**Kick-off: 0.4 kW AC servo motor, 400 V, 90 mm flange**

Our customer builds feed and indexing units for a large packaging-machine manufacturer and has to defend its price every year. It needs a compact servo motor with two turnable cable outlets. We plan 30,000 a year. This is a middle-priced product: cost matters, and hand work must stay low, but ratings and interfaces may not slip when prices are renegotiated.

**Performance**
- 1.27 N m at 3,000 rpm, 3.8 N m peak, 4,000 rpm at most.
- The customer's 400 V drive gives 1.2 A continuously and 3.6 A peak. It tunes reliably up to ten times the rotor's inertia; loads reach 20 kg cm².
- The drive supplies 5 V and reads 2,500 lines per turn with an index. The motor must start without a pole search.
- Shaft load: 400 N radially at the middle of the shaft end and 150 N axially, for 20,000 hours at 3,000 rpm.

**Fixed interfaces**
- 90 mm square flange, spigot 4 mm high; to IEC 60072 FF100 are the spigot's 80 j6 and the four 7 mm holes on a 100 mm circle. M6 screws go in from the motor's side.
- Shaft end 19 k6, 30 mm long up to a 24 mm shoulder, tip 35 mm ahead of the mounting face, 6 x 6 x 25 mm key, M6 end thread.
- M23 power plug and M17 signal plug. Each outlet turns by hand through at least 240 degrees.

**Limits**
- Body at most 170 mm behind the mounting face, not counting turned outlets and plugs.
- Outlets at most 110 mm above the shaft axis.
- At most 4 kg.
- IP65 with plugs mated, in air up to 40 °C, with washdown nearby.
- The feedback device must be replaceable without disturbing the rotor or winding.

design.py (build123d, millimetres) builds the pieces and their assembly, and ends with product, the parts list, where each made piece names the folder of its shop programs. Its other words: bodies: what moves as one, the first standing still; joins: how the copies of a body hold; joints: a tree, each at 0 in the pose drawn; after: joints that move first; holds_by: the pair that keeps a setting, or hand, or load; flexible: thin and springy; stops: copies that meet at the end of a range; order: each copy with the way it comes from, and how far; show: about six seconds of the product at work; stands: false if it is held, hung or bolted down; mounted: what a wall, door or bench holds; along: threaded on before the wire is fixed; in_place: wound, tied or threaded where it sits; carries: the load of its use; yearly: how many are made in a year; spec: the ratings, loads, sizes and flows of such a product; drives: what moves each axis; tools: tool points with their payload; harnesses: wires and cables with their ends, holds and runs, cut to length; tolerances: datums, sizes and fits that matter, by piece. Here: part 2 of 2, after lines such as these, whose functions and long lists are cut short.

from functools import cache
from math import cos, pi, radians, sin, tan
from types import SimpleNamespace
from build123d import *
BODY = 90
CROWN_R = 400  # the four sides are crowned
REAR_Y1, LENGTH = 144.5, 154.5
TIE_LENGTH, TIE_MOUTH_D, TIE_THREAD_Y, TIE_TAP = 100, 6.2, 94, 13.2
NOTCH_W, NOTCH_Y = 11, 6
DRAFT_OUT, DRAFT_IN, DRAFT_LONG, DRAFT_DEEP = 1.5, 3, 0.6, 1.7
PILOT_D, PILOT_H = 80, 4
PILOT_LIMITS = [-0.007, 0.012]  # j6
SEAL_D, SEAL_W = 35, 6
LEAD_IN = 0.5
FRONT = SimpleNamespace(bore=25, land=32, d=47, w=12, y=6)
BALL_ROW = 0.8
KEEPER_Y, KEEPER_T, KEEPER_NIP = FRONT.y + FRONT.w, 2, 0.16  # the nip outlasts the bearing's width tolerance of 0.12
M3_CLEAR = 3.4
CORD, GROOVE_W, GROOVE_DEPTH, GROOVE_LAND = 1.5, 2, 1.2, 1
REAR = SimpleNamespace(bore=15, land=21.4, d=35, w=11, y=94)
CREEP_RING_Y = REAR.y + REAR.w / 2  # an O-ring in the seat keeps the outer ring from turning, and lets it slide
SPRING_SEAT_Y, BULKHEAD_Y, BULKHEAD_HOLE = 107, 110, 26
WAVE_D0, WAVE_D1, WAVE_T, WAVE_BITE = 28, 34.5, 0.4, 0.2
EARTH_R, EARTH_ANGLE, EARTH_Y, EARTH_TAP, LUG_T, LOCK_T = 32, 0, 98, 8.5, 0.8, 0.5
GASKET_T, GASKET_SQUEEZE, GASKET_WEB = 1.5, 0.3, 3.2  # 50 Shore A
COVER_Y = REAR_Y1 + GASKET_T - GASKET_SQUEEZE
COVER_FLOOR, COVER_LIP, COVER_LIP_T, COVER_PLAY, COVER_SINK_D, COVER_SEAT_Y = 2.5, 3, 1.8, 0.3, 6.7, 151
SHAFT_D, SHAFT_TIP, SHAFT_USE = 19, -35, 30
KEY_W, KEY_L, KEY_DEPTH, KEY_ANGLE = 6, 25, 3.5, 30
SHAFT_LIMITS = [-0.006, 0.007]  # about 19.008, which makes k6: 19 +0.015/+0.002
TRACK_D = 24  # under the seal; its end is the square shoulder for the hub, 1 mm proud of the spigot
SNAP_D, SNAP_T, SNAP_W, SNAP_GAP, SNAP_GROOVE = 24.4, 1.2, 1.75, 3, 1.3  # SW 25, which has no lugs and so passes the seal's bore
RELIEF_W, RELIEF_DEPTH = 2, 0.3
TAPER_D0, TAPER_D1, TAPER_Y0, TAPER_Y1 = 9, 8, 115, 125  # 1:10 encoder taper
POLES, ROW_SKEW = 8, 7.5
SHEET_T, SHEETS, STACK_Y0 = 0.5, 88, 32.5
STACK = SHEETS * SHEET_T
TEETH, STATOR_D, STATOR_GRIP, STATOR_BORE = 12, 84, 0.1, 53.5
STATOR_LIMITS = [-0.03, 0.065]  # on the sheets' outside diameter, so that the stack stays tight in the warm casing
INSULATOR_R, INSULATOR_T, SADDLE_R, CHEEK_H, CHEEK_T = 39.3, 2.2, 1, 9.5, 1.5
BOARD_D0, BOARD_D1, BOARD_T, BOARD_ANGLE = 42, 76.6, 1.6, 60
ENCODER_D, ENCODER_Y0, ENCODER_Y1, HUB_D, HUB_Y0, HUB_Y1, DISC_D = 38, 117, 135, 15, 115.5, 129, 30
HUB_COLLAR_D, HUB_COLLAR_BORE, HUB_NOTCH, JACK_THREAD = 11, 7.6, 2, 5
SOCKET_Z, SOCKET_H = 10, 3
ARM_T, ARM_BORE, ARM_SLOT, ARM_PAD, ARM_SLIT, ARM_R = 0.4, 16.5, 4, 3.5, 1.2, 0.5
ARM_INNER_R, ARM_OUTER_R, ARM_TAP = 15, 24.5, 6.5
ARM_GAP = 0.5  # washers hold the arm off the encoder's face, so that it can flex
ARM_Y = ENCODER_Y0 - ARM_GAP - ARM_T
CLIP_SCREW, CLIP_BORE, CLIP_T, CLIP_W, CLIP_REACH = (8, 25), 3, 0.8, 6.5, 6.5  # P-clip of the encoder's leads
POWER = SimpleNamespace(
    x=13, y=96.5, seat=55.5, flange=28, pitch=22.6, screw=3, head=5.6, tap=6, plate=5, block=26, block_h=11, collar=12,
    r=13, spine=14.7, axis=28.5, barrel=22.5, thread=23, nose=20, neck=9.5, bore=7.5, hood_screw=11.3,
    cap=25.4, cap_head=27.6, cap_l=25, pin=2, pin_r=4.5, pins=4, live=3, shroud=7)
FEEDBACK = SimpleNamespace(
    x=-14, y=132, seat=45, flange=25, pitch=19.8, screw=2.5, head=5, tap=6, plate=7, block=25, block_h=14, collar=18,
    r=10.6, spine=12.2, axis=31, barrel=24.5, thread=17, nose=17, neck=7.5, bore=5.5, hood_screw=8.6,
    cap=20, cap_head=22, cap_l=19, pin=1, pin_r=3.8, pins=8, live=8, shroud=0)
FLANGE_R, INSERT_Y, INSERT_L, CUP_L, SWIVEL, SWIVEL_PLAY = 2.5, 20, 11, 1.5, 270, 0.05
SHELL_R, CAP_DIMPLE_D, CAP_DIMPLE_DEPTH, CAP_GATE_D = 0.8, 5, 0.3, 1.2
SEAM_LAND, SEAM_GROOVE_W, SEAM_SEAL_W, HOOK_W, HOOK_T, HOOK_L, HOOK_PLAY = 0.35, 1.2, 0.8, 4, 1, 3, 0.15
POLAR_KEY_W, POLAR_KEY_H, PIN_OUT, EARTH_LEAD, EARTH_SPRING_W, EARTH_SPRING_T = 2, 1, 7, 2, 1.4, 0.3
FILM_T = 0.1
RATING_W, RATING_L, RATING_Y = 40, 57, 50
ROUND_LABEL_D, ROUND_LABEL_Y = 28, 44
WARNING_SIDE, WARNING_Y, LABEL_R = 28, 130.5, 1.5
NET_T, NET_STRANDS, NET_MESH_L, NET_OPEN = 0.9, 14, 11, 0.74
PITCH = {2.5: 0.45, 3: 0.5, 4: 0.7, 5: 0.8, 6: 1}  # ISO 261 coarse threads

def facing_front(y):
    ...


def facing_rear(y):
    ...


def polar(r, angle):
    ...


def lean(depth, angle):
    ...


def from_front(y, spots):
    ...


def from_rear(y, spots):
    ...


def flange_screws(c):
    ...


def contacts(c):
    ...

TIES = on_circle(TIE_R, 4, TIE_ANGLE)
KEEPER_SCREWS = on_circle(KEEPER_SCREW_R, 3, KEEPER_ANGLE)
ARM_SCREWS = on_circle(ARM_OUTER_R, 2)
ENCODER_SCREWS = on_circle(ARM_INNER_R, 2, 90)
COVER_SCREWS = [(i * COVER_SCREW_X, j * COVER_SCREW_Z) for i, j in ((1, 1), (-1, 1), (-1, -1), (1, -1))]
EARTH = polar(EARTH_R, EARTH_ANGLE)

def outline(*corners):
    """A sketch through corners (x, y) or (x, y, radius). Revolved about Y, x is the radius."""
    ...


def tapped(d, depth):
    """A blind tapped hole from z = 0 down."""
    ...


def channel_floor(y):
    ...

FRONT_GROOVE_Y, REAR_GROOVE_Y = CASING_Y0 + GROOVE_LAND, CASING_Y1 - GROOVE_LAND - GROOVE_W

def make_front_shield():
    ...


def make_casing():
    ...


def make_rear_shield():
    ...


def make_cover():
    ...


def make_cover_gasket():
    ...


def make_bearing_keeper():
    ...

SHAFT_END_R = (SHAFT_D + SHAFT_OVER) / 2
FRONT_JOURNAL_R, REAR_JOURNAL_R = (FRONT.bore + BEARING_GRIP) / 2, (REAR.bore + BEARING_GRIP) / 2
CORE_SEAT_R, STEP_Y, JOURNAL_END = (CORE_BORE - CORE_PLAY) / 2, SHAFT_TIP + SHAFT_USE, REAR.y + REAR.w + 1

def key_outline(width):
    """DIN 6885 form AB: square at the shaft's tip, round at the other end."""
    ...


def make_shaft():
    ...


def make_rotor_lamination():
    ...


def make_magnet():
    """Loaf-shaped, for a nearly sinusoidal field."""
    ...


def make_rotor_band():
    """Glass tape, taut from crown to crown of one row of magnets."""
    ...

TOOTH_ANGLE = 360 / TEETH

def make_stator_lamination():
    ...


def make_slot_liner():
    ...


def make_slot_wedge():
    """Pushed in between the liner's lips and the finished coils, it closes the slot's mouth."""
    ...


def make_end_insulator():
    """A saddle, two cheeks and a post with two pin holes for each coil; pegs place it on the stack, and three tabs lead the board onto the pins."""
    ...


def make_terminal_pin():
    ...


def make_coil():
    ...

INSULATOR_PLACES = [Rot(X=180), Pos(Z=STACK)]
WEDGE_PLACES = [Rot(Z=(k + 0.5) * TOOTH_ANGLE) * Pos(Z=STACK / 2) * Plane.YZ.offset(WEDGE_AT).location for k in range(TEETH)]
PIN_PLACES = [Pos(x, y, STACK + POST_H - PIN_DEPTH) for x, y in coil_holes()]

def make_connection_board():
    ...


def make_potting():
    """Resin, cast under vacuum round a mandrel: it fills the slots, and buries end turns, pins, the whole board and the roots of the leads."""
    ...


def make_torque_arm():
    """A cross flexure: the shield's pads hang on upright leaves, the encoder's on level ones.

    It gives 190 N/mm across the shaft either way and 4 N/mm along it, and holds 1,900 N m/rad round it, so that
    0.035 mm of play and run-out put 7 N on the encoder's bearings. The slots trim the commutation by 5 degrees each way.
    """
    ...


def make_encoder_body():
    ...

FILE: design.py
def make_encoder_hub():
    """The hub with its code disc. A hollow key in the collar's notches turns and holds it; an M5 screw jacks it off the taper."""
    r, disc_y, taper = HUB_D / 2, ENCODER_Y0 + 10, (TAPER_D0 - TAPER_D1) / (TAPER_Y1 - TAPER_Y0) / 2
    collar, well, jack, mouth = HUB_COLLAR_D / 2, HUB_COLLAR_BORE / 2, JACK_THREAD / 2, TAPER_D0 / 2 - taper * (HUB_Y0 + LEAD_IN - TAPER_Y0)
    with BuildPart() as hub:
        revolve(outline((mouth, HUB_Y0 + LEAD_IN), (mouth + LEAD_IN, HUB_Y0), (r, HUB_Y0), (r, disc_y), (DISC_D / 2, disc_y), (DISC_D / 2, disc_y + 1),
                        (r, disc_y + 1), (r, HUB_Y1), (collar, HUB_Y1), (collar, ENCODER_Y1), (well, ENCODER_Y1), (well, HUB_Y1),
                        (jack, HUB_Y1), (jack, TAPER_Y1 + 1), (TAPER_D1 / 2 - taper, TAPER_Y1 + 1)), Axis.Y)
        with BuildSketch(facing_front(ENCODER_Y1)):
            Rectangle(HUB_D, HUB_NOTCH)
        extrude(amount=HUB_NOTCH, mode=Mode.SUBTRACT)
    return hub.part


# ---------------------------------------------------------------- connectors: z up from the seat, the barrel along +y

STOP_LUG = 20  # degrees
BEAD_Z, BEAD_H, SWIVEL_RING_Z = 3, 1.5, 7.5


def make_connector_base(c):
    bore, ring = c.neck + SWIVEL_PLAY, c.neck + 0.25
    with BuildPart() as base:
        with BuildSketch():
            RectangleRounded(c.flange, c.flange, FLANGE_R)
        extrude(amount=c.plate)
        with BuildSketch(Plane.XY.offset(c.plate)) as block:
            Rectangle(c.block, c.block)
            with GridLocations(c.pitch + c.head, c.pitch + c.head, 2, 2):
                RectangleRounded(2 * c.head + 0.6, 2 * c.head + 0.6, c.head / 2 + 0.3, mode=Mode.SUBTRACT)
            fillet(block.vertices().sort_by_distance((0, 0, 0))[-8:], SHELL_R)
        extrude(amount=c.block_h - c.plate)
        with BuildSketch(Plane.XY.offset(c.plate)):
            Circle(c.r - 0.1)
        extrude(amount=c.collar - c.plate)
        # Seat of the elbow's neck, groove of the seal underneath, and track of the stop lug
        revolve(Plane.XZ * outline((0, 0), (c.bore, 0), (c.bore, BEAD_Z - SWIVEL_PLAY), (bore + 1, BEAD_Z - SWIVEL_PLAY), (bore + 1, BEAD_Z + BEAD_H + SWIVEL_PLAY),
                                   (bore, BEAD_Z + BEAD_H + SWIVEL_PLAY), (bore, c.collar), (0, c.collar)), Axis.Z, mode=Mode.SUBTRACT)
        with BuildSketch():
            Circle(ring + GROOVE_W)
            Circle(ring, mode=Mode.SUBTRACT)
        extrude(amount=GROOVE_DEPTH, mode=Mode.SUBTRACT)
        track = outline((c.bore, c.collar - 2.2), (bore + 1.7, c.collar - 2.2), (bore + 1.7, c.collar), (c.bore, c.collar))
        revolve(Rot(Z=-SWIVEL) * (Plane.XZ * track), Axis.Z, SWIVEL + STOP_LUG, mode=Mode.SUBTRACT)
        with GridLocations(c.pitch, c.pitch, 2, 2):
            Hole(c.screw / 2 + 0.15)
    return base.part


def shell_half(c, toward):
    """All that lies above (toward = 1) or below (-1) the mitred seam between elbow and hood."""
    step, far = 0.7 * c.r, 50
    return Plane.YZ * outline((-far, c.axis + step), (-step, c.axis + step), (c.r + 1, c.axis - c.r - 1), (far, c.axis - c.r - 1),
                              (far, c.axis + toward * far), (-far, c.axis + toward * far))


def spine_outline(c):
    """The back of elbow and hood, fluted for a driver on the base's screws."""
    with BuildSketch() as sketch:
        Circle(c.spine)
        Rectangle(3 * c.r, 100, align=(Align.CENTER, Align.MIN))
        with Locations((0, -c.pitch / 2)), GridLocations(c.pitch, 0, 2, 1):
            Circle(c.head / 2 + 0.6, mode=Mode.SUBTRACT)
        fillet([v for v in sketch.vertices() if v.Y < -c.r / 2 and abs(v.X) > 1], SHELL_R)
    return sketch.sketch


def seam_ring(c, width, top):
    """A ring round the bore on the mitre, from the floor of the seal's groove to top above the seam."""
    middle, far = c.bore + SEAM_LAND + SEAM_GROOVE_W / 2, 2 * c.r
    band = outline(*[(y, c.axis - y + rise) for y, rise in ((-far, -GROOVE_DEPTH), (far, -GROOVE_DEPTH), (far, top), (-far, top))])
    with BuildPart() as ring:
        with BuildSketch():
            Circle(middle + width / 2)
            Circle(middle - width / 2, mode=Mode.SUBTRACT)
        extrude(amount=2 * c.axis)
        extrude(Plane.YZ * band, far, both=True, mode=Mode.INTERSECT)
    return ring.part


def make_hood_seal(c):
    return seam_ring(c, SEAM_SEAL_W, CORD - GROOVE_DEPTH)


def hook(c, play=0):
    """The tongue at the low end of the seam, which holds the hood down opposite its screw."""
    with BuildPart() as tongue:
        with BuildSketch(facing_front(c.r + 1)):
            with Locations((0, c.axis - c.r + HOOK_T)):
                Rectangle(HOOK_W + 2 * play, HOOK_T + 2 * play)
        extrude(amount=HOOK_L + 1 + play)
    return tongue.part


def make_connector_elbow(c):
    groove, top = c.neck + SWIVEL_PLAY - GROOVE_DEPTH, c.axis + c.r
    z0, z1 = SWIVEL_RING_Z - GROOVE_W / 2, SWIVEL_RING_Z + GROOVE_W / 2
    with BuildPart() as elbow:
        revolve(Plane.XZ * outline((0, BEAD_Z), (c.neck + 1, BEAD_Z), (c.neck + 1, BEAD_Z + BEAD_H), (c.neck, BEAD_Z + BEAD_H), (c.neck, z0), (groove, z0),
                                   (groove, z1), (c.neck, z1), (c.neck, c.collar), (c.r, c.collar), (c.r, top), (0, top)), Axis.Z)
        revolve(Plane.XZ * outline((c.bore, c.collar - 2), (c.neck + 1.5, c.collar - 2), (c.neck + 1.5, c.collar), (c.bore, c.collar)), Axis.Z, STOP_LUG)
        with BuildSketch(Plane.XY.offset(c.collar + 2)):
            Rectangle(1.44 * c.r, c.spine + 1, align=(Align.CENTER, Align.MAX))
        extrude(amount=top - c.collar - 2)
        extrude(spine_outline(c), top, mode=Mode.INTERSECT)
        extrude(shell_half(c, 1), 2 * c.r, both=True, mode=Mode.SUBTRACT)
        Hole(c.bore)
        add([seam_ring(c, SEAM_GROOVE_W, 1), hook(c, HOOK_PLAY)], mode=Mode.SUBTRACT)
        with Locations((0, -c.hood_screw, c.axis + 0.7 * c.r)):
            add(tapped(2.5, 6), mode=Mode.SUBTRACT)
    return elbow.part


def make_connector_hood(c):
    thread, mouth = c.thread / 2, c.barrel + c.nose
    with BuildPart() as hood:
        revolve(Pos(Z=c.axis) * outline((0, -c.spine - 1), (c.r, -c.spine - 1), (c.r, c.barrel - 0.4), (c.r - 0.4, c.barrel), (thread, c.barrel),
                                        (thread, mouth - LEAD_IN), (thread - LEAD_IN, mouth), (thread - 1.5, mouth), (thread - 1.5, INSERT_Y),
                                        (c.bore, INSERT_Y), (c.bore, -c.bore - 0.5), (0, -c.bore - 0.5)), Axis((0, 0, c.axis), (0, 1, 0)))
        extrude(spine_outline(c), 2 * c.axis, mode=Mode.INTERSECT)
        extrude(shell_half(c, -1), 2 * c.r, both=True, mode=Mode.SUBTRACT)
        add(hook(c))
        with BuildSketch(facing_front(mouth - LEAD_IN)):  # the key clocks the insert, and meets the plug before any pin does
            with Locations((0, c.axis + thread - 1.5)):
                Rectangle(POLAR_KEY_W, 2 * POLAR_KEY_H)
        extrude(amount=mouth - LEAD_IN - INSERT_Y)
        with Locations((0, -c.hood_screw, c.axis + c.r - 0.3)):
            CounterSinkHole(1.35, 2.4, counter_sink_angle=90)
        with BuildSketch(Plane.XY.offset(c.axis + c.r - 0.9)):  # sunk field and mating arrow
            with Locations((0, c.barrel - 17)):
                Rectangle(0.55 * c.r, 12)
            with Locations((0, c.barrel - 4.5)):
                RegularPolygon(2.2, 3, rotation=90)
        extrude(amount=1, mode=Mode.SUBTRACT)
        with BuildSketch(Plane.YZ.offset(c.r - 0.7), Plane.YZ.offset(-c.r - 0.3)):  # round grips
            with Locations((c.barrel - 11, c.axis)):
                Circle(0.3 * c.r)
        extrude(amount=1, mode=Mode.SUBTRACT)
    return hood.part


def make_connector_insert(c):
    with BuildPart() as insert:
        with BuildSketch(facing_front(INSERT_Y)):
            with Locations((0, c.axis)):
                Circle(c.thread / 2 - 1.5)
                with Locations(*contacts(c)):
                    Circle(c.pin / 2, mode=Mode.SUBTRACT)
                with Locations((0, c.thread / 2 - 1.5)):
                    Rectangle(POLAR_KEY_W, 2 * POLAR_KEY_H, mode=Mode.SUBTRACT)
        extrude(amount=-INSERT_L)
        if c.shroud:  # a chamber for each cup leaves 7 mm of creepage to the shell; that of the earth contact is open for its spring
            with BuildSketch(facing_front(INSERT_Y)):
                with Locations((0, c.axis)):
                    Circle(c.bore)
                    with Locations(*contacts(c)):
                        Circle(c.pin * 0.8, mode=Mode.SUBTRACT)
                    with PolarLocations(c.bore, 1, -180 / c.pins):
                        Rectangle(2 * (c.bore - c.pin_r), c.pin, mode=Mode.SUBTRACT)
            extrude(amount=c.shroud)
    return insert.part


def contact_outline(c, out):
    return outline((0, -CUP_L), (c.pin * 0.7, -CUP_L), (c.pin * 0.7, 0), (c.pin / 2, 0), (c.pin / 2, INSERT_L + out, c.pin * 0.4), (0, INSERT_L + out))


def make_contact(c):
    with BuildPart() as contact:
        revolve(contact_outline(c, PIN_OUT), Axis.Y)
    return contact.part


def make_earth_contact():
    """It mates first, and its spring bears on the hood's bare bore, which earths hood and elbow."""
    wall, long, t = POWER.bore - POWER.pin_r, POWER.shroud - 2, EARTH_SPRING_T
    with BuildPart() as contact:
        revolve(contact_outline(POWER, PIN_OUT + EARTH_LEAD), Axis.Y)
        extrude(outline((0, 0), (wall, 0, 2 * t), (wall, -long), (wall - t, -long), (wall - t, -t, t), (0, -t)), EARTH_SPRING_W / 2, both=True)
    return contact.part


def make_cap(c):
    r, head, bore, end = c.cap / 2, c.cap_head / 2, c.thread / 2 - 0.02, c.cap_l
    with BuildPart() as cap:
        revolve(outline((bore, 0), (r + 0.4, 0), (r + 0.4, 1.5), (r, 2), (r, end - 9, 2), (head, end - 7, 2), (head, end, 2.5), (0, end),
                        (0, end - 1.5), (bore, end - 1.5)), Axis.Y)
        revolve(outline((CAP_GATE_D / 2, end), (CAP_GATE_D / 2, end - CAP_DIMPLE_DEPTH), (CAP_DIMPLE_D / 2, end)), Axis.Y, mode=Mode.SUBTRACT)  # dimple round the gate
    return cap.part


# ---------------------------------------------------------------- labels, net and standard parts

def rating_outline():
    with BuildSketch() as sketch:
        RectangleRounded(RATING_W, RATING_L, LABEL_R)
    return sketch.sketch


def round_label_outline():
    with BuildSketch() as sketch:
        Circle(ROUND_LABEL_D / 2)
    return sketch.sketch


def warning_outline():
    half, high = WARNING_SIDE / 2, lean(WARNING_SIDE / 2, 60)
    return outline((-half, -high / 2, LABEL_R), (half, -high / 2, LABEL_R), (0, high / 2, LABEL_R))


def crowned_label(shape):
    with BuildPart() as label:
        with BuildSketch(Plane.XZ):
            with Locations((0, -CROWN_R)):
                Circle(CROWN_R + FILM_T)
                Circle(CROWN_R, mode=Mode.SUBTRACT)
        extrude(amount=RATING_L, both=True)
        extrude(shape, 2, both=True, mode=Mode.INTERSECT)
    return label.part


def make_rating_label():
    return crowned_label(rating_outline())


def make_round_label():
    return crowned_label(round_label_outline())


def make_warning_label():
    with BuildPart() as label:
        extrude(warning_outline(), FILM_T)
    return label.part


def make_shaft_net():
    """Diamond mesh, stretched over shaft and key."""
    r, top, start = SHAFT_D / 2 - 0.02, SHAFT_D / 2 - KEY_DEPTH + KEY_W, SHAFT_TIP - 0.3
    wide, long = NET_OPEN * pi * (SHAFT_D + NET_T) / NET_STRANDS / 2, NET_OPEN * NET_MESH_L / 2
    window = outline((wide, 0), (0, long), (-wide, 0), (0, -long))
    with BuildPart() as net:
        with BuildSketch(facing_front(start)):
            with BuildLine():
                arc = CenterArc((0, 0), r, 144, 252)
                Polyline(arc @ 1, (KEY_W / 2, top), (-KEY_W / 2, top), arc @ 0)
            inside = make_face()
            offset(amount=NET_T)
            add(inside, mode=Mode.SUBTRACT)
        extrude(amount=start - STEP_Y)
        with BuildSketch(*[Rot(Y=(k + row / 2) * 360 / NET_STRANDS) * Pos(0, start + (row - 0.45) * NET_MESH_L / 2, r - 1)
                           for row in range(7) for k in range(NET_STRANDS)]):
            add(window)
        extrude(amount=6, mode=Mode.SUBTRACT)
    return net.part


def make_key():
    with BuildPart() as key:
        extrude(key_outline(KEY_W), KEY_W)
        chamfer(key.edges().group_by(Axis.Z)[-1], 0.3)
    return key.part


def make_inner_ring(b):
    with BuildPart() as ring:
        with BuildSketch():
            Circle(b.land / 2)
            Circle(b.bore / 2, mode=Mode.SUBTRACT)
        extrude(amount=b.w)
        with Locations((0, 0, b.w / 2)):  # the row of balls
            Torus(b.land / 2, BALL_ROW)
    return ring.part


def make_outer_ring(b):
    with BuildPart() as ring:
        with BuildSketch():
            Circle(b.d / 2)
        extrude(amount=b.w)
        chamfer(ring.edges().filter_by(GeomType.CIRCLE), 0.3)
        Hole(b.land / 2 + 0.3)
        with Locations((0, 0, b.w / 2)):
            Torus(b.land / 2, BALL_ROW + 0.03, mode=Mode.SUBTRACT)
    return ring.part


def make_lip_seal():
    """DIN 3760, its open side and garter spring facing out."""
    r, lip = SEAL_D / 2 + 0.05, TRACK_D / 2 - 0.2
    with BuildPart() as seal:
        revolve(outline((r - 1.8, 0), (r, 0, 0.4), (r, SEAL_W, 0.4), (lip + 0.8, SEAL_W), (lip + 1, 3.5), (lip, 2), (lip + 0.9, 0.8), (lip + 1.9, 0.8),
                        (lip + 1.9, SEAL_W - 1.5, 0.5), (r - 1.8, SEAL_W - 1.5, 0.5)), Axis.Y)
        with Locations(facing_rear(1.9)):
            Torus(lip + 2.2, 0.7)
    return seal.part


def make_snap_ring():
    with BuildPart() as ring:
        with BuildSketch():
            Circle(SNAP_D / 2 + SNAP_W)
            Circle(SNAP_D / 2, mode=Mode.SUBTRACT)
            Rectangle(SNAP_GAP, SNAP_D, align=(Align.CENTER, Align.MIN), mode=Mode.SUBTRACT)
        extrude(amount=SNAP_T)
    return ring.part


def make_wave_spring():
    """Three waves, which press on the rear bearing's outer ring."""
    rise = SPRING_SEAT_Y - REAR.y - REAR.w + WAVE_BITE - WAVE_T
    rims = [Edge.make_spline([Vector(*polar(d / 2, a), rise * (1 + cos(radians(3 * a))) / 2) for a in range(0, 360, 15)], periodic=True)
            for d in (WAVE_D0, WAVE_D1)]
    with BuildPart() as spring:
        add(Solid.extrude(Face.make_surface_from_curves(*rims), (0, 0, WAVE_T)))
    return spring.part


def make_earth_lock_washer():
    """DIN 6797 A 4.3, pressed flat."""
    with BuildPart() as washer:
        with BuildSketch():
            Circle(4)
            Circle(2.15, mode=Mode.SUBTRACT)
            with PolarLocations(4, 8):
                Rectangle(2, 1.2, mode=Mode.SUBTRACT)
        extrude(amount=LOCK_T)
    return washer.part


def make_arm_washer():
    """ISO 7089, M3."""
    with BuildPart() as washer:
        with BuildSketch():
            Circle(3.5)
            Circle(1.6, mode=Mode.SUBTRACT)
        extrude(amount=ARM_GAP)
    return washer.part


def make_cable_clip():
    """Its screw stands on the origin, and the leads run along x."""
    with BuildPart() as clip:
        with BuildSketch(Plane.YZ):
            with Locations((CLIP_REACH, 0)):
                Rectangle(CLIP_REACH + CLIP_W / 2, 2 * CLIP_T, align=(Align.MAX, Align.MIN))
            with Locations((CLIP_REACH, CLIP_T + CLIP_BORE / 2)):
                Circle(CLIP_T + CLIP_BORE / 2)
                Circle(CLIP_BORE / 2, mode=Mode.SUBTRACT)
        extrude(amount=CLIP_W / 2, both=True)
        Hole(M3_CLEAR / 2)
    return clip.part


def make_o_ring(bore):
    with BuildPart() as ring:
        Torus((bore + CORD) / 2, CORD / 2)
    return ring.part


def screw(d, length, head, key):
    """head: its outline from the shank to the top; key: across the flats of its socket, or None for a cross recess."""
    top = head[-1][1]
    with BuildPart() as part:
        revolve(Plane.XZ * outline((0, -length), (0.38 * d, -length), (d / 2, 0.12 * d - length), *head, (0, top)), Axis.Z)
        with BuildSketch(Plane.XY.offset(top)):
            if key:
                RegularPolygon(key / 2, 6, major_radius=False)
            else:
                Rectangle(d, d / 4)
                Rectangle(d / 4, d)
        extrude(amount=-0.5 * d, mode=Mode.SUBTRACT)
    return part.part


def make_cap_screw(d, length):
    head, key = {3: (5.5, 2.5), 4: (7, 3), 5: (8.5, 4)}[d]  # ISO 4762
    return screw(d, length, [(d / 2, 0), (head / 2, 0), (head / 2, 0.9 * d), (head / 2 - 0.08 * d, d)], key)


def make_pan_screw(d, length):
    head, high = {2.5: (5, 2.1), 3: (5.6, 2.4), 4: (8, 3.1)}[d]  # ISO 7045
    return screw(d, length, [(d / 2, 0), (head / 2, 0), (head / 2, high, high / 2)], None)


def make_button_screw(d, length):
    head, high, key = {3: (5.7, 1.65, 2)}[d]  # ISO 7380
    return screw(d, length, [(d / 2, 0), (head / 2, 0), (head / 2, 0.3 * high, 0.4), (0.45 * d, high)], key)


def make_sunk_screw(d, length):
    head, key = {2.5: (4.7, 1.5)}[d]  # head to ISO 7721
    return screw(d, length, [(d / 2, (d - head) / 2), (head / 2, 0)], key)


# ---------------------------------------------------------------- places

AXIS_Z = BODY / 2
MOTOR = Pos(Z=AXIS_Z)
ROTOR = MOTOR * Rot(Y=KEY_ANGLE)
STATOR = MOTOR * Rot(Y=-BOARD_ANGLE) * facing_rear(STACK_Y0).location
ROWS = [ROTOR * facing_rear(STACK_Y0 + row * STACK / 2).location * Rot(Z=(row - 0.5) * ROW_SKEW) for row in range(2)]
CORES = [ROWS[0], ROWS[1] * Pos(Z=STACK / 2) * Rot(Y=180)]
CLIP_AT = MOTOR * from_rear(ARM_Y, [CLIP_SCREW])[0] * Rot(Z=180)
POWER_AT = MOTOR * Pos(POWER.x, POWER.y, POWER.seat)
FEEDBACK_AT = MOTOR * Pos(FEEDBACK.x, FEEDBACK.y, FEEDBACK.seat) * Rot(Z=180)


def on_axis(y):
    return MOTOR * facing_rear(y).location


def hood_screw(c):
    return Pos(0, -c.hood_screw, c.axis + c.r - 0.35)


if __name__ == "__main__":
    stator_sheet, rotor_sheet, wedge, pin = make_stator_lamination(), make_rotor_lamination(), make_slot_wedge(), make_terminal_pin()
    insulator, liner, coil, magnet, band = make_end_insulator(), make_slot_liner(), make_coil(), make_magnet(), make_rotor_band()
    body_screw, cover_screw, keeper_screw = make_cap_screw(5, TIE_LENGTH), make_cap_screw(3, 12), make_button_screw(3, 8)
    arm_screw, power_screw, feedback_screw, top_screw = make_pan_screw(3, 6), make_pan_screw(3, 10), make_pan_screw(2.5, 12), make_sunk_screw(2.5, 8)
    power_contact, feedback_contact, arm_washer = make_contact(POWER), make_contact(FEEDBACK), make_arm_washer()
    assembly = Compound(children=[
        MOTOR * make_casing(),  # Casing-1
        MOTOR * make_front_shield(),  # Front shield-1
        MOTOR * make_rear_shield(),  # Rear shield-1
        MOTOR * make_cover(),  # Cover-1
        MOTOR * facing_front(COVER_Y + GASKET_SQUEEZE / 2).location * make_cover_gasket(),  # Cover gasket-1
        *[MOTOR * place * body_screw for place in from_front(NOTCH_Y, TIES)],  # Body screw
        *[MOTOR * place * cover_screw for place in from_rear(COVER_SEAT_Y, COVER_SCREWS)],  # Cover screw
        on_axis(FRONT_GROOVE_Y + GROOVE_W / 2) * make_o_ring(80),  # Front O-ring-1
        on_axis(REAR_GROOVE_Y + GROOVE_W / 2) * make_o_ring(82),  # Rear O-ring-1
        *[STATOR * Pos(Z=k * SHEET_T) * stator_sheet for k in range(SHEETS)],  # Stator lamination
        *[STATOR * place * insulator for place in INSULATOR_PLACES],  # End insulator
        *[STATOR * place * pin for place in PIN_PLACES],  # Terminal pin
        *[STATOR * Rot(Z=k * TOOTH_ANGLE) * liner for k in range(TEETH)],  # Slot liner
        *[STATOR * Rot(Z=k * TOOTH_ANGLE) * coil for k in range(TEETH)],  # Coil
        *[STATOR * place * wedge for place in WEDGE_PLACES],  # Slot wedge
        STATOR * Pos(Z=STACK + CHEEK_H) * make_connection_board(),  # Connection board-1
        STATOR * make_potting(),  # Potting-1
        ROTOR * make_shaft(),  # Shaft-1
        ROTOR * make_key(),  # Key-1
        ROTOR * make_shaft_net(),  # Shaft net-1
        *[place * Pos(Z=k * SHEET_T) * rotor_sheet for place in CORES for k in range(SHEETS // 2)],  # Rotor lamination
        *[row * Rot(Z=360 * k / POLES) * magnet for row in ROWS for k in range(POLES)],  # Magnet
        *[row * band for row in ROWS],  # Rotor band
        on_axis(FRONT.y) * make_inner_ring(FRONT),  # Front bearing inner-1
        on_axis(FRONT.y) * make_outer_ring(FRONT),  # Front bearing outer-1
        on_axis(REAR.y) * make_inner_ring(REAR),  # Rear bearing inner-1
        on_axis(REAR.y) * make_outer_ring(REAR),  # Rear bearing outer-1
        on_axis(CREEP_RING_Y) * make_o_ring(34.5),  # Bearing O-ring-1
        on_axis(FRONT.y - SNAP_T) * make_snap_ring(),  # Snap ring-1
        on_axis(KEEPER_Y) * make_bearing_keeper(),  # Bearing keeper-1
        *[MOTOR * place * keeper_screw for place in from_rear(KEEPER_Y + KEEPER_T, KEEPER_SCREWS)],  # Keeper screw
        on_axis(REAR.y + REAR.w - WAVE_BITE) * make_wave_spring(),  # Wave spring-1
        MOTOR * Pos(Y=-PILOT_H) * make_lip_seal(),  # Lip seal-1
        MOTOR * from_front(EARTH_Y, [EARTH])[0] * make_earth_lock_washer(),  # Earth lock washer-1
        MOTOR * from_front(EARTH_Y - LOCK_T - LUG_T, [EARTH])[0] * make_pan_screw(4, 8),  # Earth screw-1
        MOTOR * make_encoder_body(),  # Encoder body-1
        ROTOR * make_encoder_hub(),  # Encoder hub-1
        on_axis(HUB_Y1) * make_cap_screw(4, 12),  # Encoder screw-1
        on_axis(ARM_Y) * make_torque_arm(),  # Torque arm-1
        *[MOTOR * place * arm_screw for place in from_front(ARM_Y, ENCODER_SCREWS) + from_rear(ARM_Y + ARM_T, ARM_SCREWS)],  # Arm screw
        *[MOTOR * place * arm_washer for place in from_front(ENCODER_Y0, ENCODER_SCREWS)],  # Arm washer
        CLIP_AT * make_cable_clip(),  # Cable clip-1
        CLIP_AT * Pos(Z=2 * CLIP_T) * make_pan_screw(3, 6),  # Clip screw-1
        POWER_AT * make_connector_base(POWER),  # Power base-1
        POWER_AT * make_connector_elbow(POWER),  # Power elbow-1
        POWER_AT * make_connector_hood(POWER),  # Power hood-1
        POWER_AT * make_connector_insert(POWER),  # Power insert-1
        *[POWER_AT * Pos(x, INSERT_Y, POWER.axis + z) * power_contact for x, z in contacts(POWER)[:POWER.live]],  # Power contact
        POWER_AT * Pos(0, INSERT_Y, POWER.axis) * Rot(Y=180 / POWER.pins) * Pos(X=POWER.pin_r) * make_earth_contact(),  # Earth contact-1
        POWER_AT * make_hood_seal(POWER),  # Power hood seal-1
        POWER_AT * hood_screw(POWER) * top_screw,  # Hood screw-1
        POWER_AT * Pos(Z=SWIVEL_RING_Z) * make_o_ring(16.5),  # Power swivel ring-1
        POWER_AT * Pos(Z=GROOVE_DEPTH / 2) * make_o_ring(20),  # Power base ring-1
        *[MOTOR * Pos(x, y, POWER.seat + POWER.plate) * power_screw for x, y in flange_screws(POWER)],  # Power screw
        POWER_AT * Pos(0, POWER.barrel, POWER.axis) * make_cap(POWER),  # Power cap-1
        FEEDBACK_AT * make_connector_base(FEEDBACK),  # Feedback base-1
        FEEDBACK_AT * make_connector_elbow(FEEDBACK),  # Feedback elbow-1
        FEEDBACK_AT * make_connector_hood(FEEDBACK),  # Feedback hood-1
        FEEDBACK_AT * make_connector_insert(FEEDBACK),  # Feedback insert-1
        *[FEEDBACK_AT * Pos(x, INSERT_Y, FEEDBACK.axis + z) * feedback_contact for x, z in contacts(FEEDBACK)],  # Feedback contact
        FEEDBACK_AT * make_hood_seal(FEEDBACK),  # Feedback hood seal-1
        FEEDBACK_AT * hood_screw(FEEDBACK) * top_screw,  # Hood screw-2
        FEEDBACK_AT * Pos(Z=SWIVEL_RING_Z) * make_o_ring(12.5),  # Feedback swivel ring-1
        FEEDBACK_AT * Pos(Z=GROOVE_DEPTH / 2) * make_o_ring(16),  # Feedback base ring-1
        *[MOTOR * Pos(x, y, FEEDBACK.seat + FEEDBACK.plate) * feedback_screw for x, y in flange_screws(FEEDBACK)],  # Feedback screw
        FEEDBACK_AT * Pos(0, FEEDBACK.barrel, FEEDBACK.axis) * make_cap(FEEDBACK),  # Feedback cap-1
        MOTOR * Pos(BODY / 2, RATING_Y, 0) * Rot(Y=90) * make_rating_label(),  # Rating label-1
        MOTOR * Pos(0, ROUND_LABEL_Y, BODY / 2) * make_round_label(),  # Round label-1
        MOTOR * Pos(-channel_floor(WARNING_Y), WARNING_Y, 0.7) * Rot(Z=-90 - DRAFT_LONG) * Rot(X=90) * make_warning_label(),  # Warning label-1
    ])


# ---------------------------------------------------------------- product

def copies(name, last, first=1):
    return [f"{name}-{k}" for k in range(first, last + 1)]


def put(names, way, travel):
    return {"put": [names] if isinstance(names, str) else names, "from": way, "travel": travel}


def made(name, material, finish, **more):
    return {name: {"folder": name.lower().replace(" ", "_"), "material": material, "finish": finish, **more}}


def bearing(size, grams, rating=""):
    """Sealed on both sides and greased for life; clearance C3 outlasts the press fit and the warmer inner ring."""
    return {"bought": f"BEARING {size}-2RZ C3{rating}", "material": "bearing steel 100Cr6", "finish": "steel", "grams": grams}


def female(d, start, end):
    return {"male": False, "d": d, "pitch": PITCH[d], "from": start, "to": end}


def connector_pieces(name, c, unit, grams):
    seam = c.axis + 0.7 * c.r
    shell = {"bought": unit, "material": "zinc", "finish": CONNECTOR_PAINT}
    return {
        f"{name} base": {**shell, "grams": grams[0]},
        f"{name} elbow": {**shell, "grams": grams[1], "threads": [female(2.5, [0, -c.hood_screw, seam], [0, -c.hood_screw, seam - 6])]},
        f"{name} hood": {**shell, "grams": grams[2]},
        f"{name} insert": {"bought": unit, "material": "PA6-GF30 V0", "finish": "black plastic", "grams": grams[3]},
        f"{name} contact": {"bought": unit, "material": "brass C360", "finish": "brass", "grams": grams[4]},
        f"{name} swivel ring": {"bought": unit, "material": "rubber FKM", "finish": "black rubber", "grams": 0.2},
        f"{name} hood seal": {"bought": unit, "material": "rubber FKM", "finish": "black rubber", "grams": 0.1},
        f"{name} cap": {"bought": f"push-on protective cap for M{c.thread}", "material": "LDPE", "finish": "#f1f0ea plastic", "grams": grams[5]},
    }


def hood_parts(name, c):
    return [f"{name} hood-1", f"{name} insert-1", *copies(f"{name} contact", c.live), *copies("Earth contact", c.pins - c.live)]


def swivel_parts(name, c, screw):
    return [f"{name} {part}-1" for part in ("elbow", "swivel ring", "hood seal", "cap")] + hood_parts(name, c) + [screw]


def connector_steps(name, c, screw, barrel):
    return [
        put(f"{name} base ring-1", UP, 60),
        put([f"{name} base-1", f"{name} elbow-1", f"{name} swivel ring-1", f"{name} hood seal-1"], UP, 60),
        put(copies(f"{name} screw", 4), UP, 60),
        put(hood_parts(name, c), barrel, 45),
        put(screw, UP, 30),
    ]


def contact_ends(name, c, place, out):
    cup = lambda x, z: list((place * Pos(x, INSERT_Y - CUP_L, c.axis + z)).position)
    return {"on": f"{name} insert-1", "by": "solder", "at": cup(0, 0), "out": out, "pins": {str(k): cup(*p) for k, p in enumerate(contacts(c), 1)}}


AHEAD, BEHIND, UP = [0, -1, 0], [0, 1, 0], [0, 0, 1]
PAINT, CONNECTOR_PAINT = "#3f4846 paint", "#303534 paint"
FRONT_RATING = ", dynamic load rating at least 11.7 kN"  # not every make reaches it, and the bearing's life needs it
ENCODER = "incremental optical encoder, wire-saving with U V W commutation for 8 poles, 2500 lines with index, 5 V 0.15 A, RS-422, 1:10 taper hub"
POWER_SOCKET = "M23 rotatable angled power receptacle, 3 + PE, 630 V 20 A, IP65"
PHASES = {"U": "brown", "V": "black", "W": "grey"}
LEAD_WAY = [[POWER.x, POWER.y, AXIS_Z + z] for z in (BODY / 2, POWER.seat + 18)]
SIGNALS = [("+5V", "red", 0.15), ("0V", "black", 0.15), ("A+", "green", 0.02), ("A-", "yellow", 0.02),
           ("B+", "blue", 0.02), ("B-", "violet", 0.02), ("R+", "white", 0.02), ("R-", "grey", 0.02)]
STATOR_SHEETS, ROTOR_SHEETS = copies("Stator lamination", SHEETS), copies("Rotor lamination", SHEETS)
MAGNETS, COILS, LINERS = copies("Magnet", 2 * POLES), copies("Coil", TEETH), copies("Slot liner", TEETH)
WEDGES, TERMINALS = copies("Slot wedge", TEETH), copies("Terminal pin", 2 * TEETH)
POLE_WAYS = [list((row * Rot(Z=360 * k / POLES)).x_axis.direction) for row in ROWS for k in range(POLES)]

product = {
    "name": "AC servo motor, 0.4 kW, 90 mm flange",
    "yearly": 30000,
    "pieces": {
        # Outside, only the front shield's face is bare; its rim has the body's paint
        **made("Front shield", "aluminium A380", "aluminium"),
        **made("Casing", "aluminium 6063-T6", PAINT),
        **made("Rear shield", "aluminium A380", PAINT),
        **made("Cover", "aluminium A380", PAINT),
        **made("Cover gasket", "rubber NBR", "black rubber"),
        **made("Shaft", "steel C45", "steel"),
        **made("Stator lamination", "electrical steel M400-50A", "steel"),
        **made("Rotor lamination", "electrical steel M400-50A", "steel"),
        **made("End insulator", "PBT-GF30 V0", "black plastic"),
        **made("Slot liner", "PET", "white plastic", flexible=True),
        **made("Slot wedge", "PET", "white plastic"),
        **made("Connection board", "FR4", "green plastic"),
        **made("Bearing keeper", "structural steel S355", "zinc steel"),
        **made("Torque arm", "stainless spring steel 301", "stainless steel"),
        **made("Rating label", "PET", "#dcdcd8 plastic"),
        **made("Round label", "PET", "white plastic"),
        **made("Warning label", "PET", "#d9c21a plastic"),
        "Coil": {"bought": "enamelled copper wire 0.5 mm, IEC 60317-13 grade 2, 9.9 m needle-wound on its tooth, 1.5 A 2 W",
                 "material": "copper", "finish": "copper", "grams": 17.3},
        "Terminal pin": {"bought": "tinned, barbed coil-former pin 0.8 x 7.5", "material": "phosphor bronze", "finish": "tin", "grams": 0.03},
        "Magnet": {"bought": "NdFeB N38SH loaf magnet 22 x 16 x 3.5", "material": "NdFeB", "finish": "nickel", "grams": 7.3},
        "Rotor band": {"bought": "glass tape 0.08 x 22 in epoxy, three layers", "material": "glass fibre", "finish": "#cdbf86 plastic", "grams": 1.8},
        "Potting": {"bought": "epoxy potting resin, class F", "material": "epoxy", "finish": "clear", "grams": 70},
        "Front bearing inner": bearing(6005, 24, FRONT_RATING),
        "Front bearing outer": bearing(6005, 56, FRONT_RATING),
        "Rear bearing inner": bearing(6202, 13),
        "Rear bearing outer": bearing(6202, 32),
        "Snap ring": {"bought": "snap ring for shafts SW 25 x 1.2", "material": "spring steel", "finish": "blackened steel", "grams": 1.3, "flexible": True},
        "Wave spring": {"bought": "wave spring washer 34.5 x 28 x 0.4, free height 3.2, 90 N at 2", "material": "spring steel", "finish": "blackened steel",
                        "grams": 1, "flexible": True},
        "Lip seal": {"bought": "radial shaft seal DIN 3760 A 24 x 35 x 6", "material": "rubber NBR", "finish": "black rubber", "grams": 6},
        "Key": {"bought": "parallel key DIN 6885 6 x 6 x 25, one end round", "material": "steel C45", "finish": "steel", "grams": 6.9},
        "Shaft net": {"bought": "protective net sleeve for 15 to 25 mm", "material": "LDPE", "finish": "#0f56b8 plastic", "grams": 0.8, "flexible": True},
        "Encoder body": {"bought": ENCODER, "material": "aluminium 6061-T6", "finish": "black plastic", "grams": 55,
                         "threads": [female(3, [x, ENCODER_Y0, z], [x, ENCODER_Y0 + ARM_TAP, z]) for x, z in ENCODER_SCREWS]},
        "Encoder hub": {"bought": ENCODER, "material": "stainless steel 303", "finish": "stainless steel", "grams": 18,
                        "threads": [female(JACK_THREAD, [0, HUB_Y1, 0], [0, TAPER_Y1 + 1, 0])]},
        **connector_pieces("Power", POWER, POWER_SOCKET, (26, 32, 40, 5, 0.5, 2.8)),
        "Earth contact": {"bought": POWER_SOCKET, "material": "phosphor bronze", "finish": "brass", "grams": 0.6},
        **connector_pieces("Feedback", FEEDBACK, "M17 rotatable angled signal receptacle, 8 pins, 60 V 3 A, IP65", (28, 19, 26, 2, 0.1, 2.2)),
        "Front O-ring": {"bought": "ORING 80x1.5", "material": "rubber NBR"},

        "Rear O-ring": {"bought": "ORING 82x1.5", "material": "rubber NBR"},
        "Bearing O-ring": {"bought": "ORING 34.5x1.5", "material": "rubber FKM"},
        "Power base ring": {"bought": "ORING 20x1.5", "material": "rubber NBR"},
        "Feedback base ring": {"bought": "ORING 16x1.5", "material": "rubber NBR"},
        # All screws but the earth screw are set with thread-locking compound, which is not listed as a join
        "Body screw": {"bought": f"ISO4762 M5x{TIE_LENGTH}", "finish": "blackened steel"},
        "Cover screw": {"bought": "ISO4762 M3x12", "finish": "blackened steel"},
        "Keeper screw": {"bought": "ISO7380 M3x8"},
        "Encoder screw": {"bought": "ISO4762 M4x12"},
        "Arm screw": {"bought": "ISO7045 M3x6"},
        "Arm washer": {"bought": "ISO7089 M3"},
        "Cable clip": {"bought": "P-clip for 3 mm, M3, heat-stabilised polyamide", "material": "PA6", "finish": "white plastic", "grams": 0.2},
        "Clip screw": {"bought": "ISO7045 M3x6"},
        "Earth lock washer": {"bought": "toothed lock washer DIN 6797 A 4.3", "material": "spring steel", "finish": "zinc steel", "grams": 0.1},
        "Earth screw": {"bought": "ISO7045 M4x8"},
        "Power screw": {"bought": "ISO7045 M3x10", "finish": "blackened steel"},
        "Feedback screw": {"bought": "ISO7045 M2.5x12", "finish": "blackened steel"},
        "Hood screw": {"bought": "countersunk socket screw M2.5 x 8", "material": "bolt steel 23MnB4", "finish": "blackened steel", "grams": 0.35,
                       "threads": [{"male": True, "d": 2.5, "pitch": PITCH[2.5], "from": [0, 0, -1.5], "to": [0, 0, -8]}]},
    },
    "bodies": {
        "frame": ["Casing-1"],
        "rotor": ["Shaft-1", "Key-1", "Shaft net-1", *ROTOR_SHEETS, *MAGNETS, *copies("Rotor band", 2), "Front bearing inner-1", "Rear bearing inner-1",
                  "Snap ring-1", "Encoder hub-1", "Encoder screw-1"],
        "power elbow": swivel_parts("Power", POWER, "Hood screw-1"),
        "feedback elbow": swivel_parts("Feedback", FEEDBACK, "Hood screw-2"),
    },
    "joins": [
        # The sheets carry a bonding varnish and are baked into stacks; the stator is shrunk in, and the keyed cores are bonded on
        *[[a, b, "glue"] for stack in (STATOR_SHEETS, ROTOR_SHEETS[:SHEETS // 2], ROTOR_SHEETS[SHEETS // 2:]) for a, b in zip(stack, stack[1:])],
        *[[sheet, "Casing-1", "press"] for sheet in STATOR_SHEETS[:-2]],
        *[[sheet, "Shaft-1", "glue"] for sheet in ROTOR_SHEETS[round(RELIEF_W / SHEET_T):]],
        *[[name, ROTOR_SHEETS[SHEETS // 4 + k // POLES * SHEETS // 2], "glue"] for k, name in enumerate(MAGNETS)],
        *[[name, f"Rotor band-{k // POLES + 1}", "glue"] for k, name in enumerate(MAGNETS)],
        *[[name, "End insulator-2", "press"] for name in TERMINALS],
        *[[name, other, "solder"] for k, name in enumerate(TERMINALS) for other in (COILS[k // 2], "Connection board-1")],
        # The resin also soaks the coils
        *[[name, "Potting-1", "glue"] for name in (*copies("End insulator", 2), "Connection board-1", *LINERS, *WEDGES)],
        ["Front bearing inner-1", "Shaft-1", "press"],
        ["Rear bearing inner-1", "Shaft-1", "press"],
        ["Snap ring-1", "Shaft-1", "snap"],
        ["Key-1", "Shaft-1", "press"],
        ["Lip seal-1", "Front shield-1", "press"],
        ["Shaft net-1", "Shaft-1", "press"],
        ["Power cap-1", "Power hood-1", "press"],
        ["Feedback cap-1", "Feedback hood-1", "press"],
        ["Rating label-1", "Casing-1", "glue"],
        ["Round label-1", "Casing-1", "glue"],
        ["Warning label-1", "Rear shield-1", "glue"],
    ],
    "joints": [
        {"name": "shaft", "type": "hinge", "on": "frame", "moves": "rotor", "at": [0, FRONT.y + FRONT.w / 2, AXIS_Z], "axis": BEHIND},
        {"name": "power swivel", "type": "hinge", "on": "frame", "moves": "power elbow", "at": list(POWER_AT.position), "axis": UP, "range": [-SWIVEL, 0],
         "after": {"feedback swivel": -180}, "holds_by": ["Power swivel ring-1", "Power base-1"]},
        {"name": "feedback swivel", "type": "hinge", "on": "frame", "moves": "feedback elbow", "at": list(FEEDBACK_AT.position), "axis": UP, "range": [-SWIVEL, 0],
         "after": {"power swivel": -90}, "holds_by": ["Feedback swivel ring-1", "Feedback base-1"]},
    ],
    "stops": [{"joint": f"{name.lower()} swivel", "at": end, "between": [f"{name} elbow-1", f"{name} base-1"]}
              for name in ("Power", "Feedback") for end in (-SWIVEL, 0)],
    "drives": [{"joint": "shaft", "by": ["Coil-1", "Magnet-1"], "rated": 1.27, "peak": 3.8, "speed": 4000 * 6, "brake": False}],
    "tools": [{"on": "Shaft-1", "at": [0, SHAFT_TIP + SHAFT_USE / 2, AXIS_Z], "payload_kg": 2.2}],
    # Supply: the drive, in a cabinet of its own, holds the fuses and the safe-torque-off input.
    #   U, V, W   400 V three-phase, 1.2 A rated, 3.6 A peak: power contacts 1 to 3, the connection board, twelve coils in star
    #   PE        the leading contact 4, to the connector's shell and to a ring lug on bare metal in the rear shield
    #   5 V       0.15 A from the drive's encoder input: feedback contacts 1 and 2; the pairs A, B and R return on 3 to 8,
    #             and carry the pole signals U, V and W for a moment after power-up, so that the drive starts without a pole search
    # The phase leads are etched, and cast into the resin. Loops in the lead room let the hood be wired outside, and take the swivel's twist.
    "harnesses": [
        {"name": "Power leads", "after": "Power screw-1",
         "ends": {**{net: {"board": "Connection board-1", "ref": f"J{k}", "out": BEHIND, "after": "Connection board-1"} for k, net in enumerate(PHASES, 1)},
                  "earth": {"on": "Rear shield-1", "by": "ring M4", "at": [EARTH[0], EARTH_Y - LOCK_T, AXIS_Z + EARTH[1]], "out": UP, "row": AHEAD,
                            "after": "Earth screw-1"},
                  "socket": contact_ends("Power", POWER, POWER_AT, AHEAD)},
         "holds": {"fork": {"at": [10, 103, AXIS_Z + 28.5], "along": [-1, 0, 0.2]}},
         "runs": [["U", 17, "fork"], ["V", 18, "fork"], ["W", 22, "fork"],
                  {"via": ["fork", 160, [-7, 103.5, AXIS_Z + 26], [-24, 100, AXIS_Z + 12], [-29, 95, AXIS_Z + 20], [-10, 94, AXIS_Z + 33], *LEAD_WAY, "socket"],
                   "cover": "twisted"},
                  ["earth", 190, [19, 99, AXIS_Z + 19], [0, 99, AXIS_Z + 25], [-22, 99, AXIS_Z + 13], [-30, 102, AXIS_Z + 20], [-8, 102, AXIS_Z + 36],
                   *LEAD_WAY, "socket"]],
         "wires": [*[[net, f"{net}.1", f"socket.{k}", f"AWG20 PTFE 600 V {colour}", 1.5] for k, (net, colour) in enumerate(PHASES.items(), 1)],
                   ["PE", "earth.1", "socket.4", "AWG20 PTFE 600 V green-yellow"]]},
        {"name": "Encoder leads", "after": "Clip screw-1",
         "ends": {"encoder": {"on": "Encoder body-1", "by": "JST PH 8", "at": [0, ENCODER_Y1 + SOCKET_H, AXIS_Z + SOCKET_Z], "out": BEHIND, "row": [1, 0, 0],
                              "fitted_in_place": True},
                  "socket": contact_ends("Feedback", FEEDBACK, FEEDBACK_AT, BEHIND) | {"after": "Feedback hood-1"}},
         "holds": {"clip": {"by": "Cable clip-1", "at": list((CLIP_AT * Pos(0, CLIP_REACH, CLIP_T + CLIP_BORE / 2)).position), "along": [-1, 0, 0]}},
         "runs": [{"via": ["encoder", 60, [14, 143, AXIS_Z + 22], [19, 127, AXIS_Z + 28], "clip",
                           88, [FEEDBACK.x, FEEDBACK.y, AXIS_Z + 38], [FEEDBACK.x, FEEDBACK.y, AXIS_Z + FEEDBACK.seat + 22], "socket"], "cover": "twisted"}],
         "wires": [[net, f"encoder.{k}", f"socket.{k}", f"AWG26 PTFE {colour}", amps] for k, (net, colour, amps) in enumerate(SIGNALS, 1)]},
    ],
    "order": [
        {"group": "stator", "steps": [
            {"put": STATOR_SHEETS[:1]},
            *[put(sheet, BEHIND, 5) for sheet in STATOR_SHEETS[1:]],
            put(LINERS, BEHIND, 55),
            put("End insulator-1", AHEAD, 10),
            put("End insulator-2", BEHIND, 10),
            put(TERMINALS, BEHIND, 10),
            {"put": COILS, "in_place": "wound"},  # the winder strips each end by laser and wraps it round its pin
            put(WEDGES, AHEAD, 60),
            put("Connection board-1", BEHIND, 10),
            {"put": ["Potting-1"], "in_place": "poured"}]},
        *[{"group": name, "steps": [{"put": stack[:1]}, *[put(sheet, way, 5) for sheet in stack[1:]]]}
          for name, stack, way in (("front core", ROTOR_SHEETS[:SHEETS // 2], BEHIND), ("rear core", ROTOR_SHEETS[SHEETS // 2:], AHEAD))],
        {"group": "front end", "steps": [
            {"put": ["Front shield-1"]},
            put(["Front bearing inner-1", "Front bearing outer-1"], BEHIND, 20),
            put("Bearing keeper-1", BEHIND, 10),
            put(copies("Keeper screw", 3), BEHIND, 15),
            put("Front O-ring-1", BEHIND, 10)]},
        {"group": "rotor", "steps": [
            {"put": ["Shaft-1"]},
            put("@front core", BEHIND, 100),
            put("@rear core", BEHIND, 80),
            *[put(name, way, 10) for name, way in zip(MAGNETS, POLE_WAYS)],
            *[{"put": [name], "in_place": "wound"} for name in copies("Rotor band", 2)],
            # Here the rotor is balanced and magnetised, north and south in turn; neither is a step
            put(["Rear bearing inner-1", "Rear bearing outer-1"], BEHIND, 35),
            put("@front end", AHEAD, 60),  # pressed by the inner ring, with a sleeve through the seal's bore
            put("Snap ring-1", AHEAD, 45)]},
        {"group": "rear end", "steps": [
            {"put": ["Rear shield-1"]},
            put("Earth lock washer-1", AHEAD, 35),
            put("Earth screw-1", AHEAD, 35),
            put("Wave spring-1", AHEAD, 35),
            put("Bearing O-ring-1", AHEAD, 30),
            put("Rear O-ring-1", AHEAD, 10)]},
        {"group": "encoder", "steps": [
            {"put": ["Encoder body-1", "Encoder hub-1"]},
            put(copies("Arm washer", 2), AHEAD, 10),
            put("Torque arm-1", AHEAD, 10),
            put(copies("Arm screw", 2), AHEAD, 15)]},
        {"put": ["Casing-1"]},
        put("@stator", BEHIND, 70),  # with the casing at 170 C, before it is painted
        put("@rotor", AHEAD, 120),
        put("@rear end", BEHIND, 55),
        put(copies("Body screw", 4), AHEAD, 115),
        put("Lip seal-1", AHEAD, 45),
        put("@encoder", BEHIND, 40),
        put(copies("Arm screw", 4, 3), BEHIND, 40),  # in the middle of their slots, with the hub still loose on its taper
        # Direct current from U to V holds the rotor on a pole. The hollow key turns the hub to the index, and holds it while the screw is
        # tightened through the key. The motor is then back-driven, and what error is left is trimmed in the arm's slots.
        put("Encoder screw-1", BEHIND, 35),
        *connector_steps("Feedback", FEEDBACK, "Hood screw-2", AHEAD),
        put("Cable clip-1", BEHIND, 35),
        put("Clip screw-1", BEHIND, 40),
        *connector_steps("Power", POWER, "Hood screw-1", BEHIND),
        put("Cover gasket-1", BEHIND, 10),
        put("Cover-1", BEHIND, 20),
        put(copies("Cover screw", 4), BEHIND, 25),
        # The closed motor is painted here as a whole; each piece lists that coat as its own
        put("Rating label-1", [1, 0, 0], 10),
        put("Round label-1", UP, 10),
        put("Warning label-1", [-1, 0, 0], 10),
        put("Key-1", list(ROTOR.z_axis.direction), 10),
        put("Shaft net-1", AHEAD, 35),
        put("Power cap-1", BEHIND, 25),
        put("Feedback cap-1", AHEAD, 25),
    ],
    "show": [
        {"move": {"feedback swivel": -180, "shaft": 90}, "seconds": 1},
        {"move": {"power swivel": -150, "shaft": 180}, "seconds": 1},
        {"move": {"shaft": 1260}, "seconds": 2, "steady": True},
        {"move": {"power swivel": 0, "shaft": 1080}, "seconds": 1},
        {"move": {"feedback swivel": 0, "shaft": 720}, "seconds": 1},
    ],
    "carries": [{"on": ["Shaft-1"], "newtons": 400}],
    "tolerances": {
        "Shaft": {"features": [*[{"at": [r, b.y + b.w / 2, 0], "size": "js5"} for b, r in ((FRONT, FRONT_JOURNAL_R), (REAR, REAR_JOURNAL_R))],
                               {"at": [SHAFT_END_R, SHAFT_TIP + SHAFT_USE / 2, 0], "size": SHAFT_LIMITS}]},
        "Front shield": {"features": [{"at": [PILOT_D / 2, -PILOT_H / 2, 0], "size": PILOT_LIMITS}]},
        "Casing": {"features": [{"at": [-STATOR_D / 2, STACK_Y0 + STACK / 2, 0], "size": "js6"}]},
        "Stator lamination": {"features": [{"at": [-(STATOR_D + STATOR_GRIP) / 2, 0, SHEET_T / 2], "size": STATOR_LIMITS}]},
    },
    "stands": False,
    "mounted": ["Front shield-1"],
    "spec": {"size": [BODY, LENGTH - SHAFT_TIP, None], "grams": 3300, "volts": 400, "watts": 400, "ip": 65,
             "mates": [["Front shield-1", "PCD 100"], ["Shaft-1", "M6"]],
             "loads": [{"joint": "shaft", "newton_metres": 3.8},
                       {"on": "Shaft-1", "newtons": 400, "way": [0, 0, -1], "at": [0, SHAFT_TIP + SHAFT_USE / 2, AXIS_Z]},
                       {"on": "Shaft-1", "newtons": 150, "way": BEHIND, "at": [0, SHAFT_TIP, AXIS_Z]}]},
}
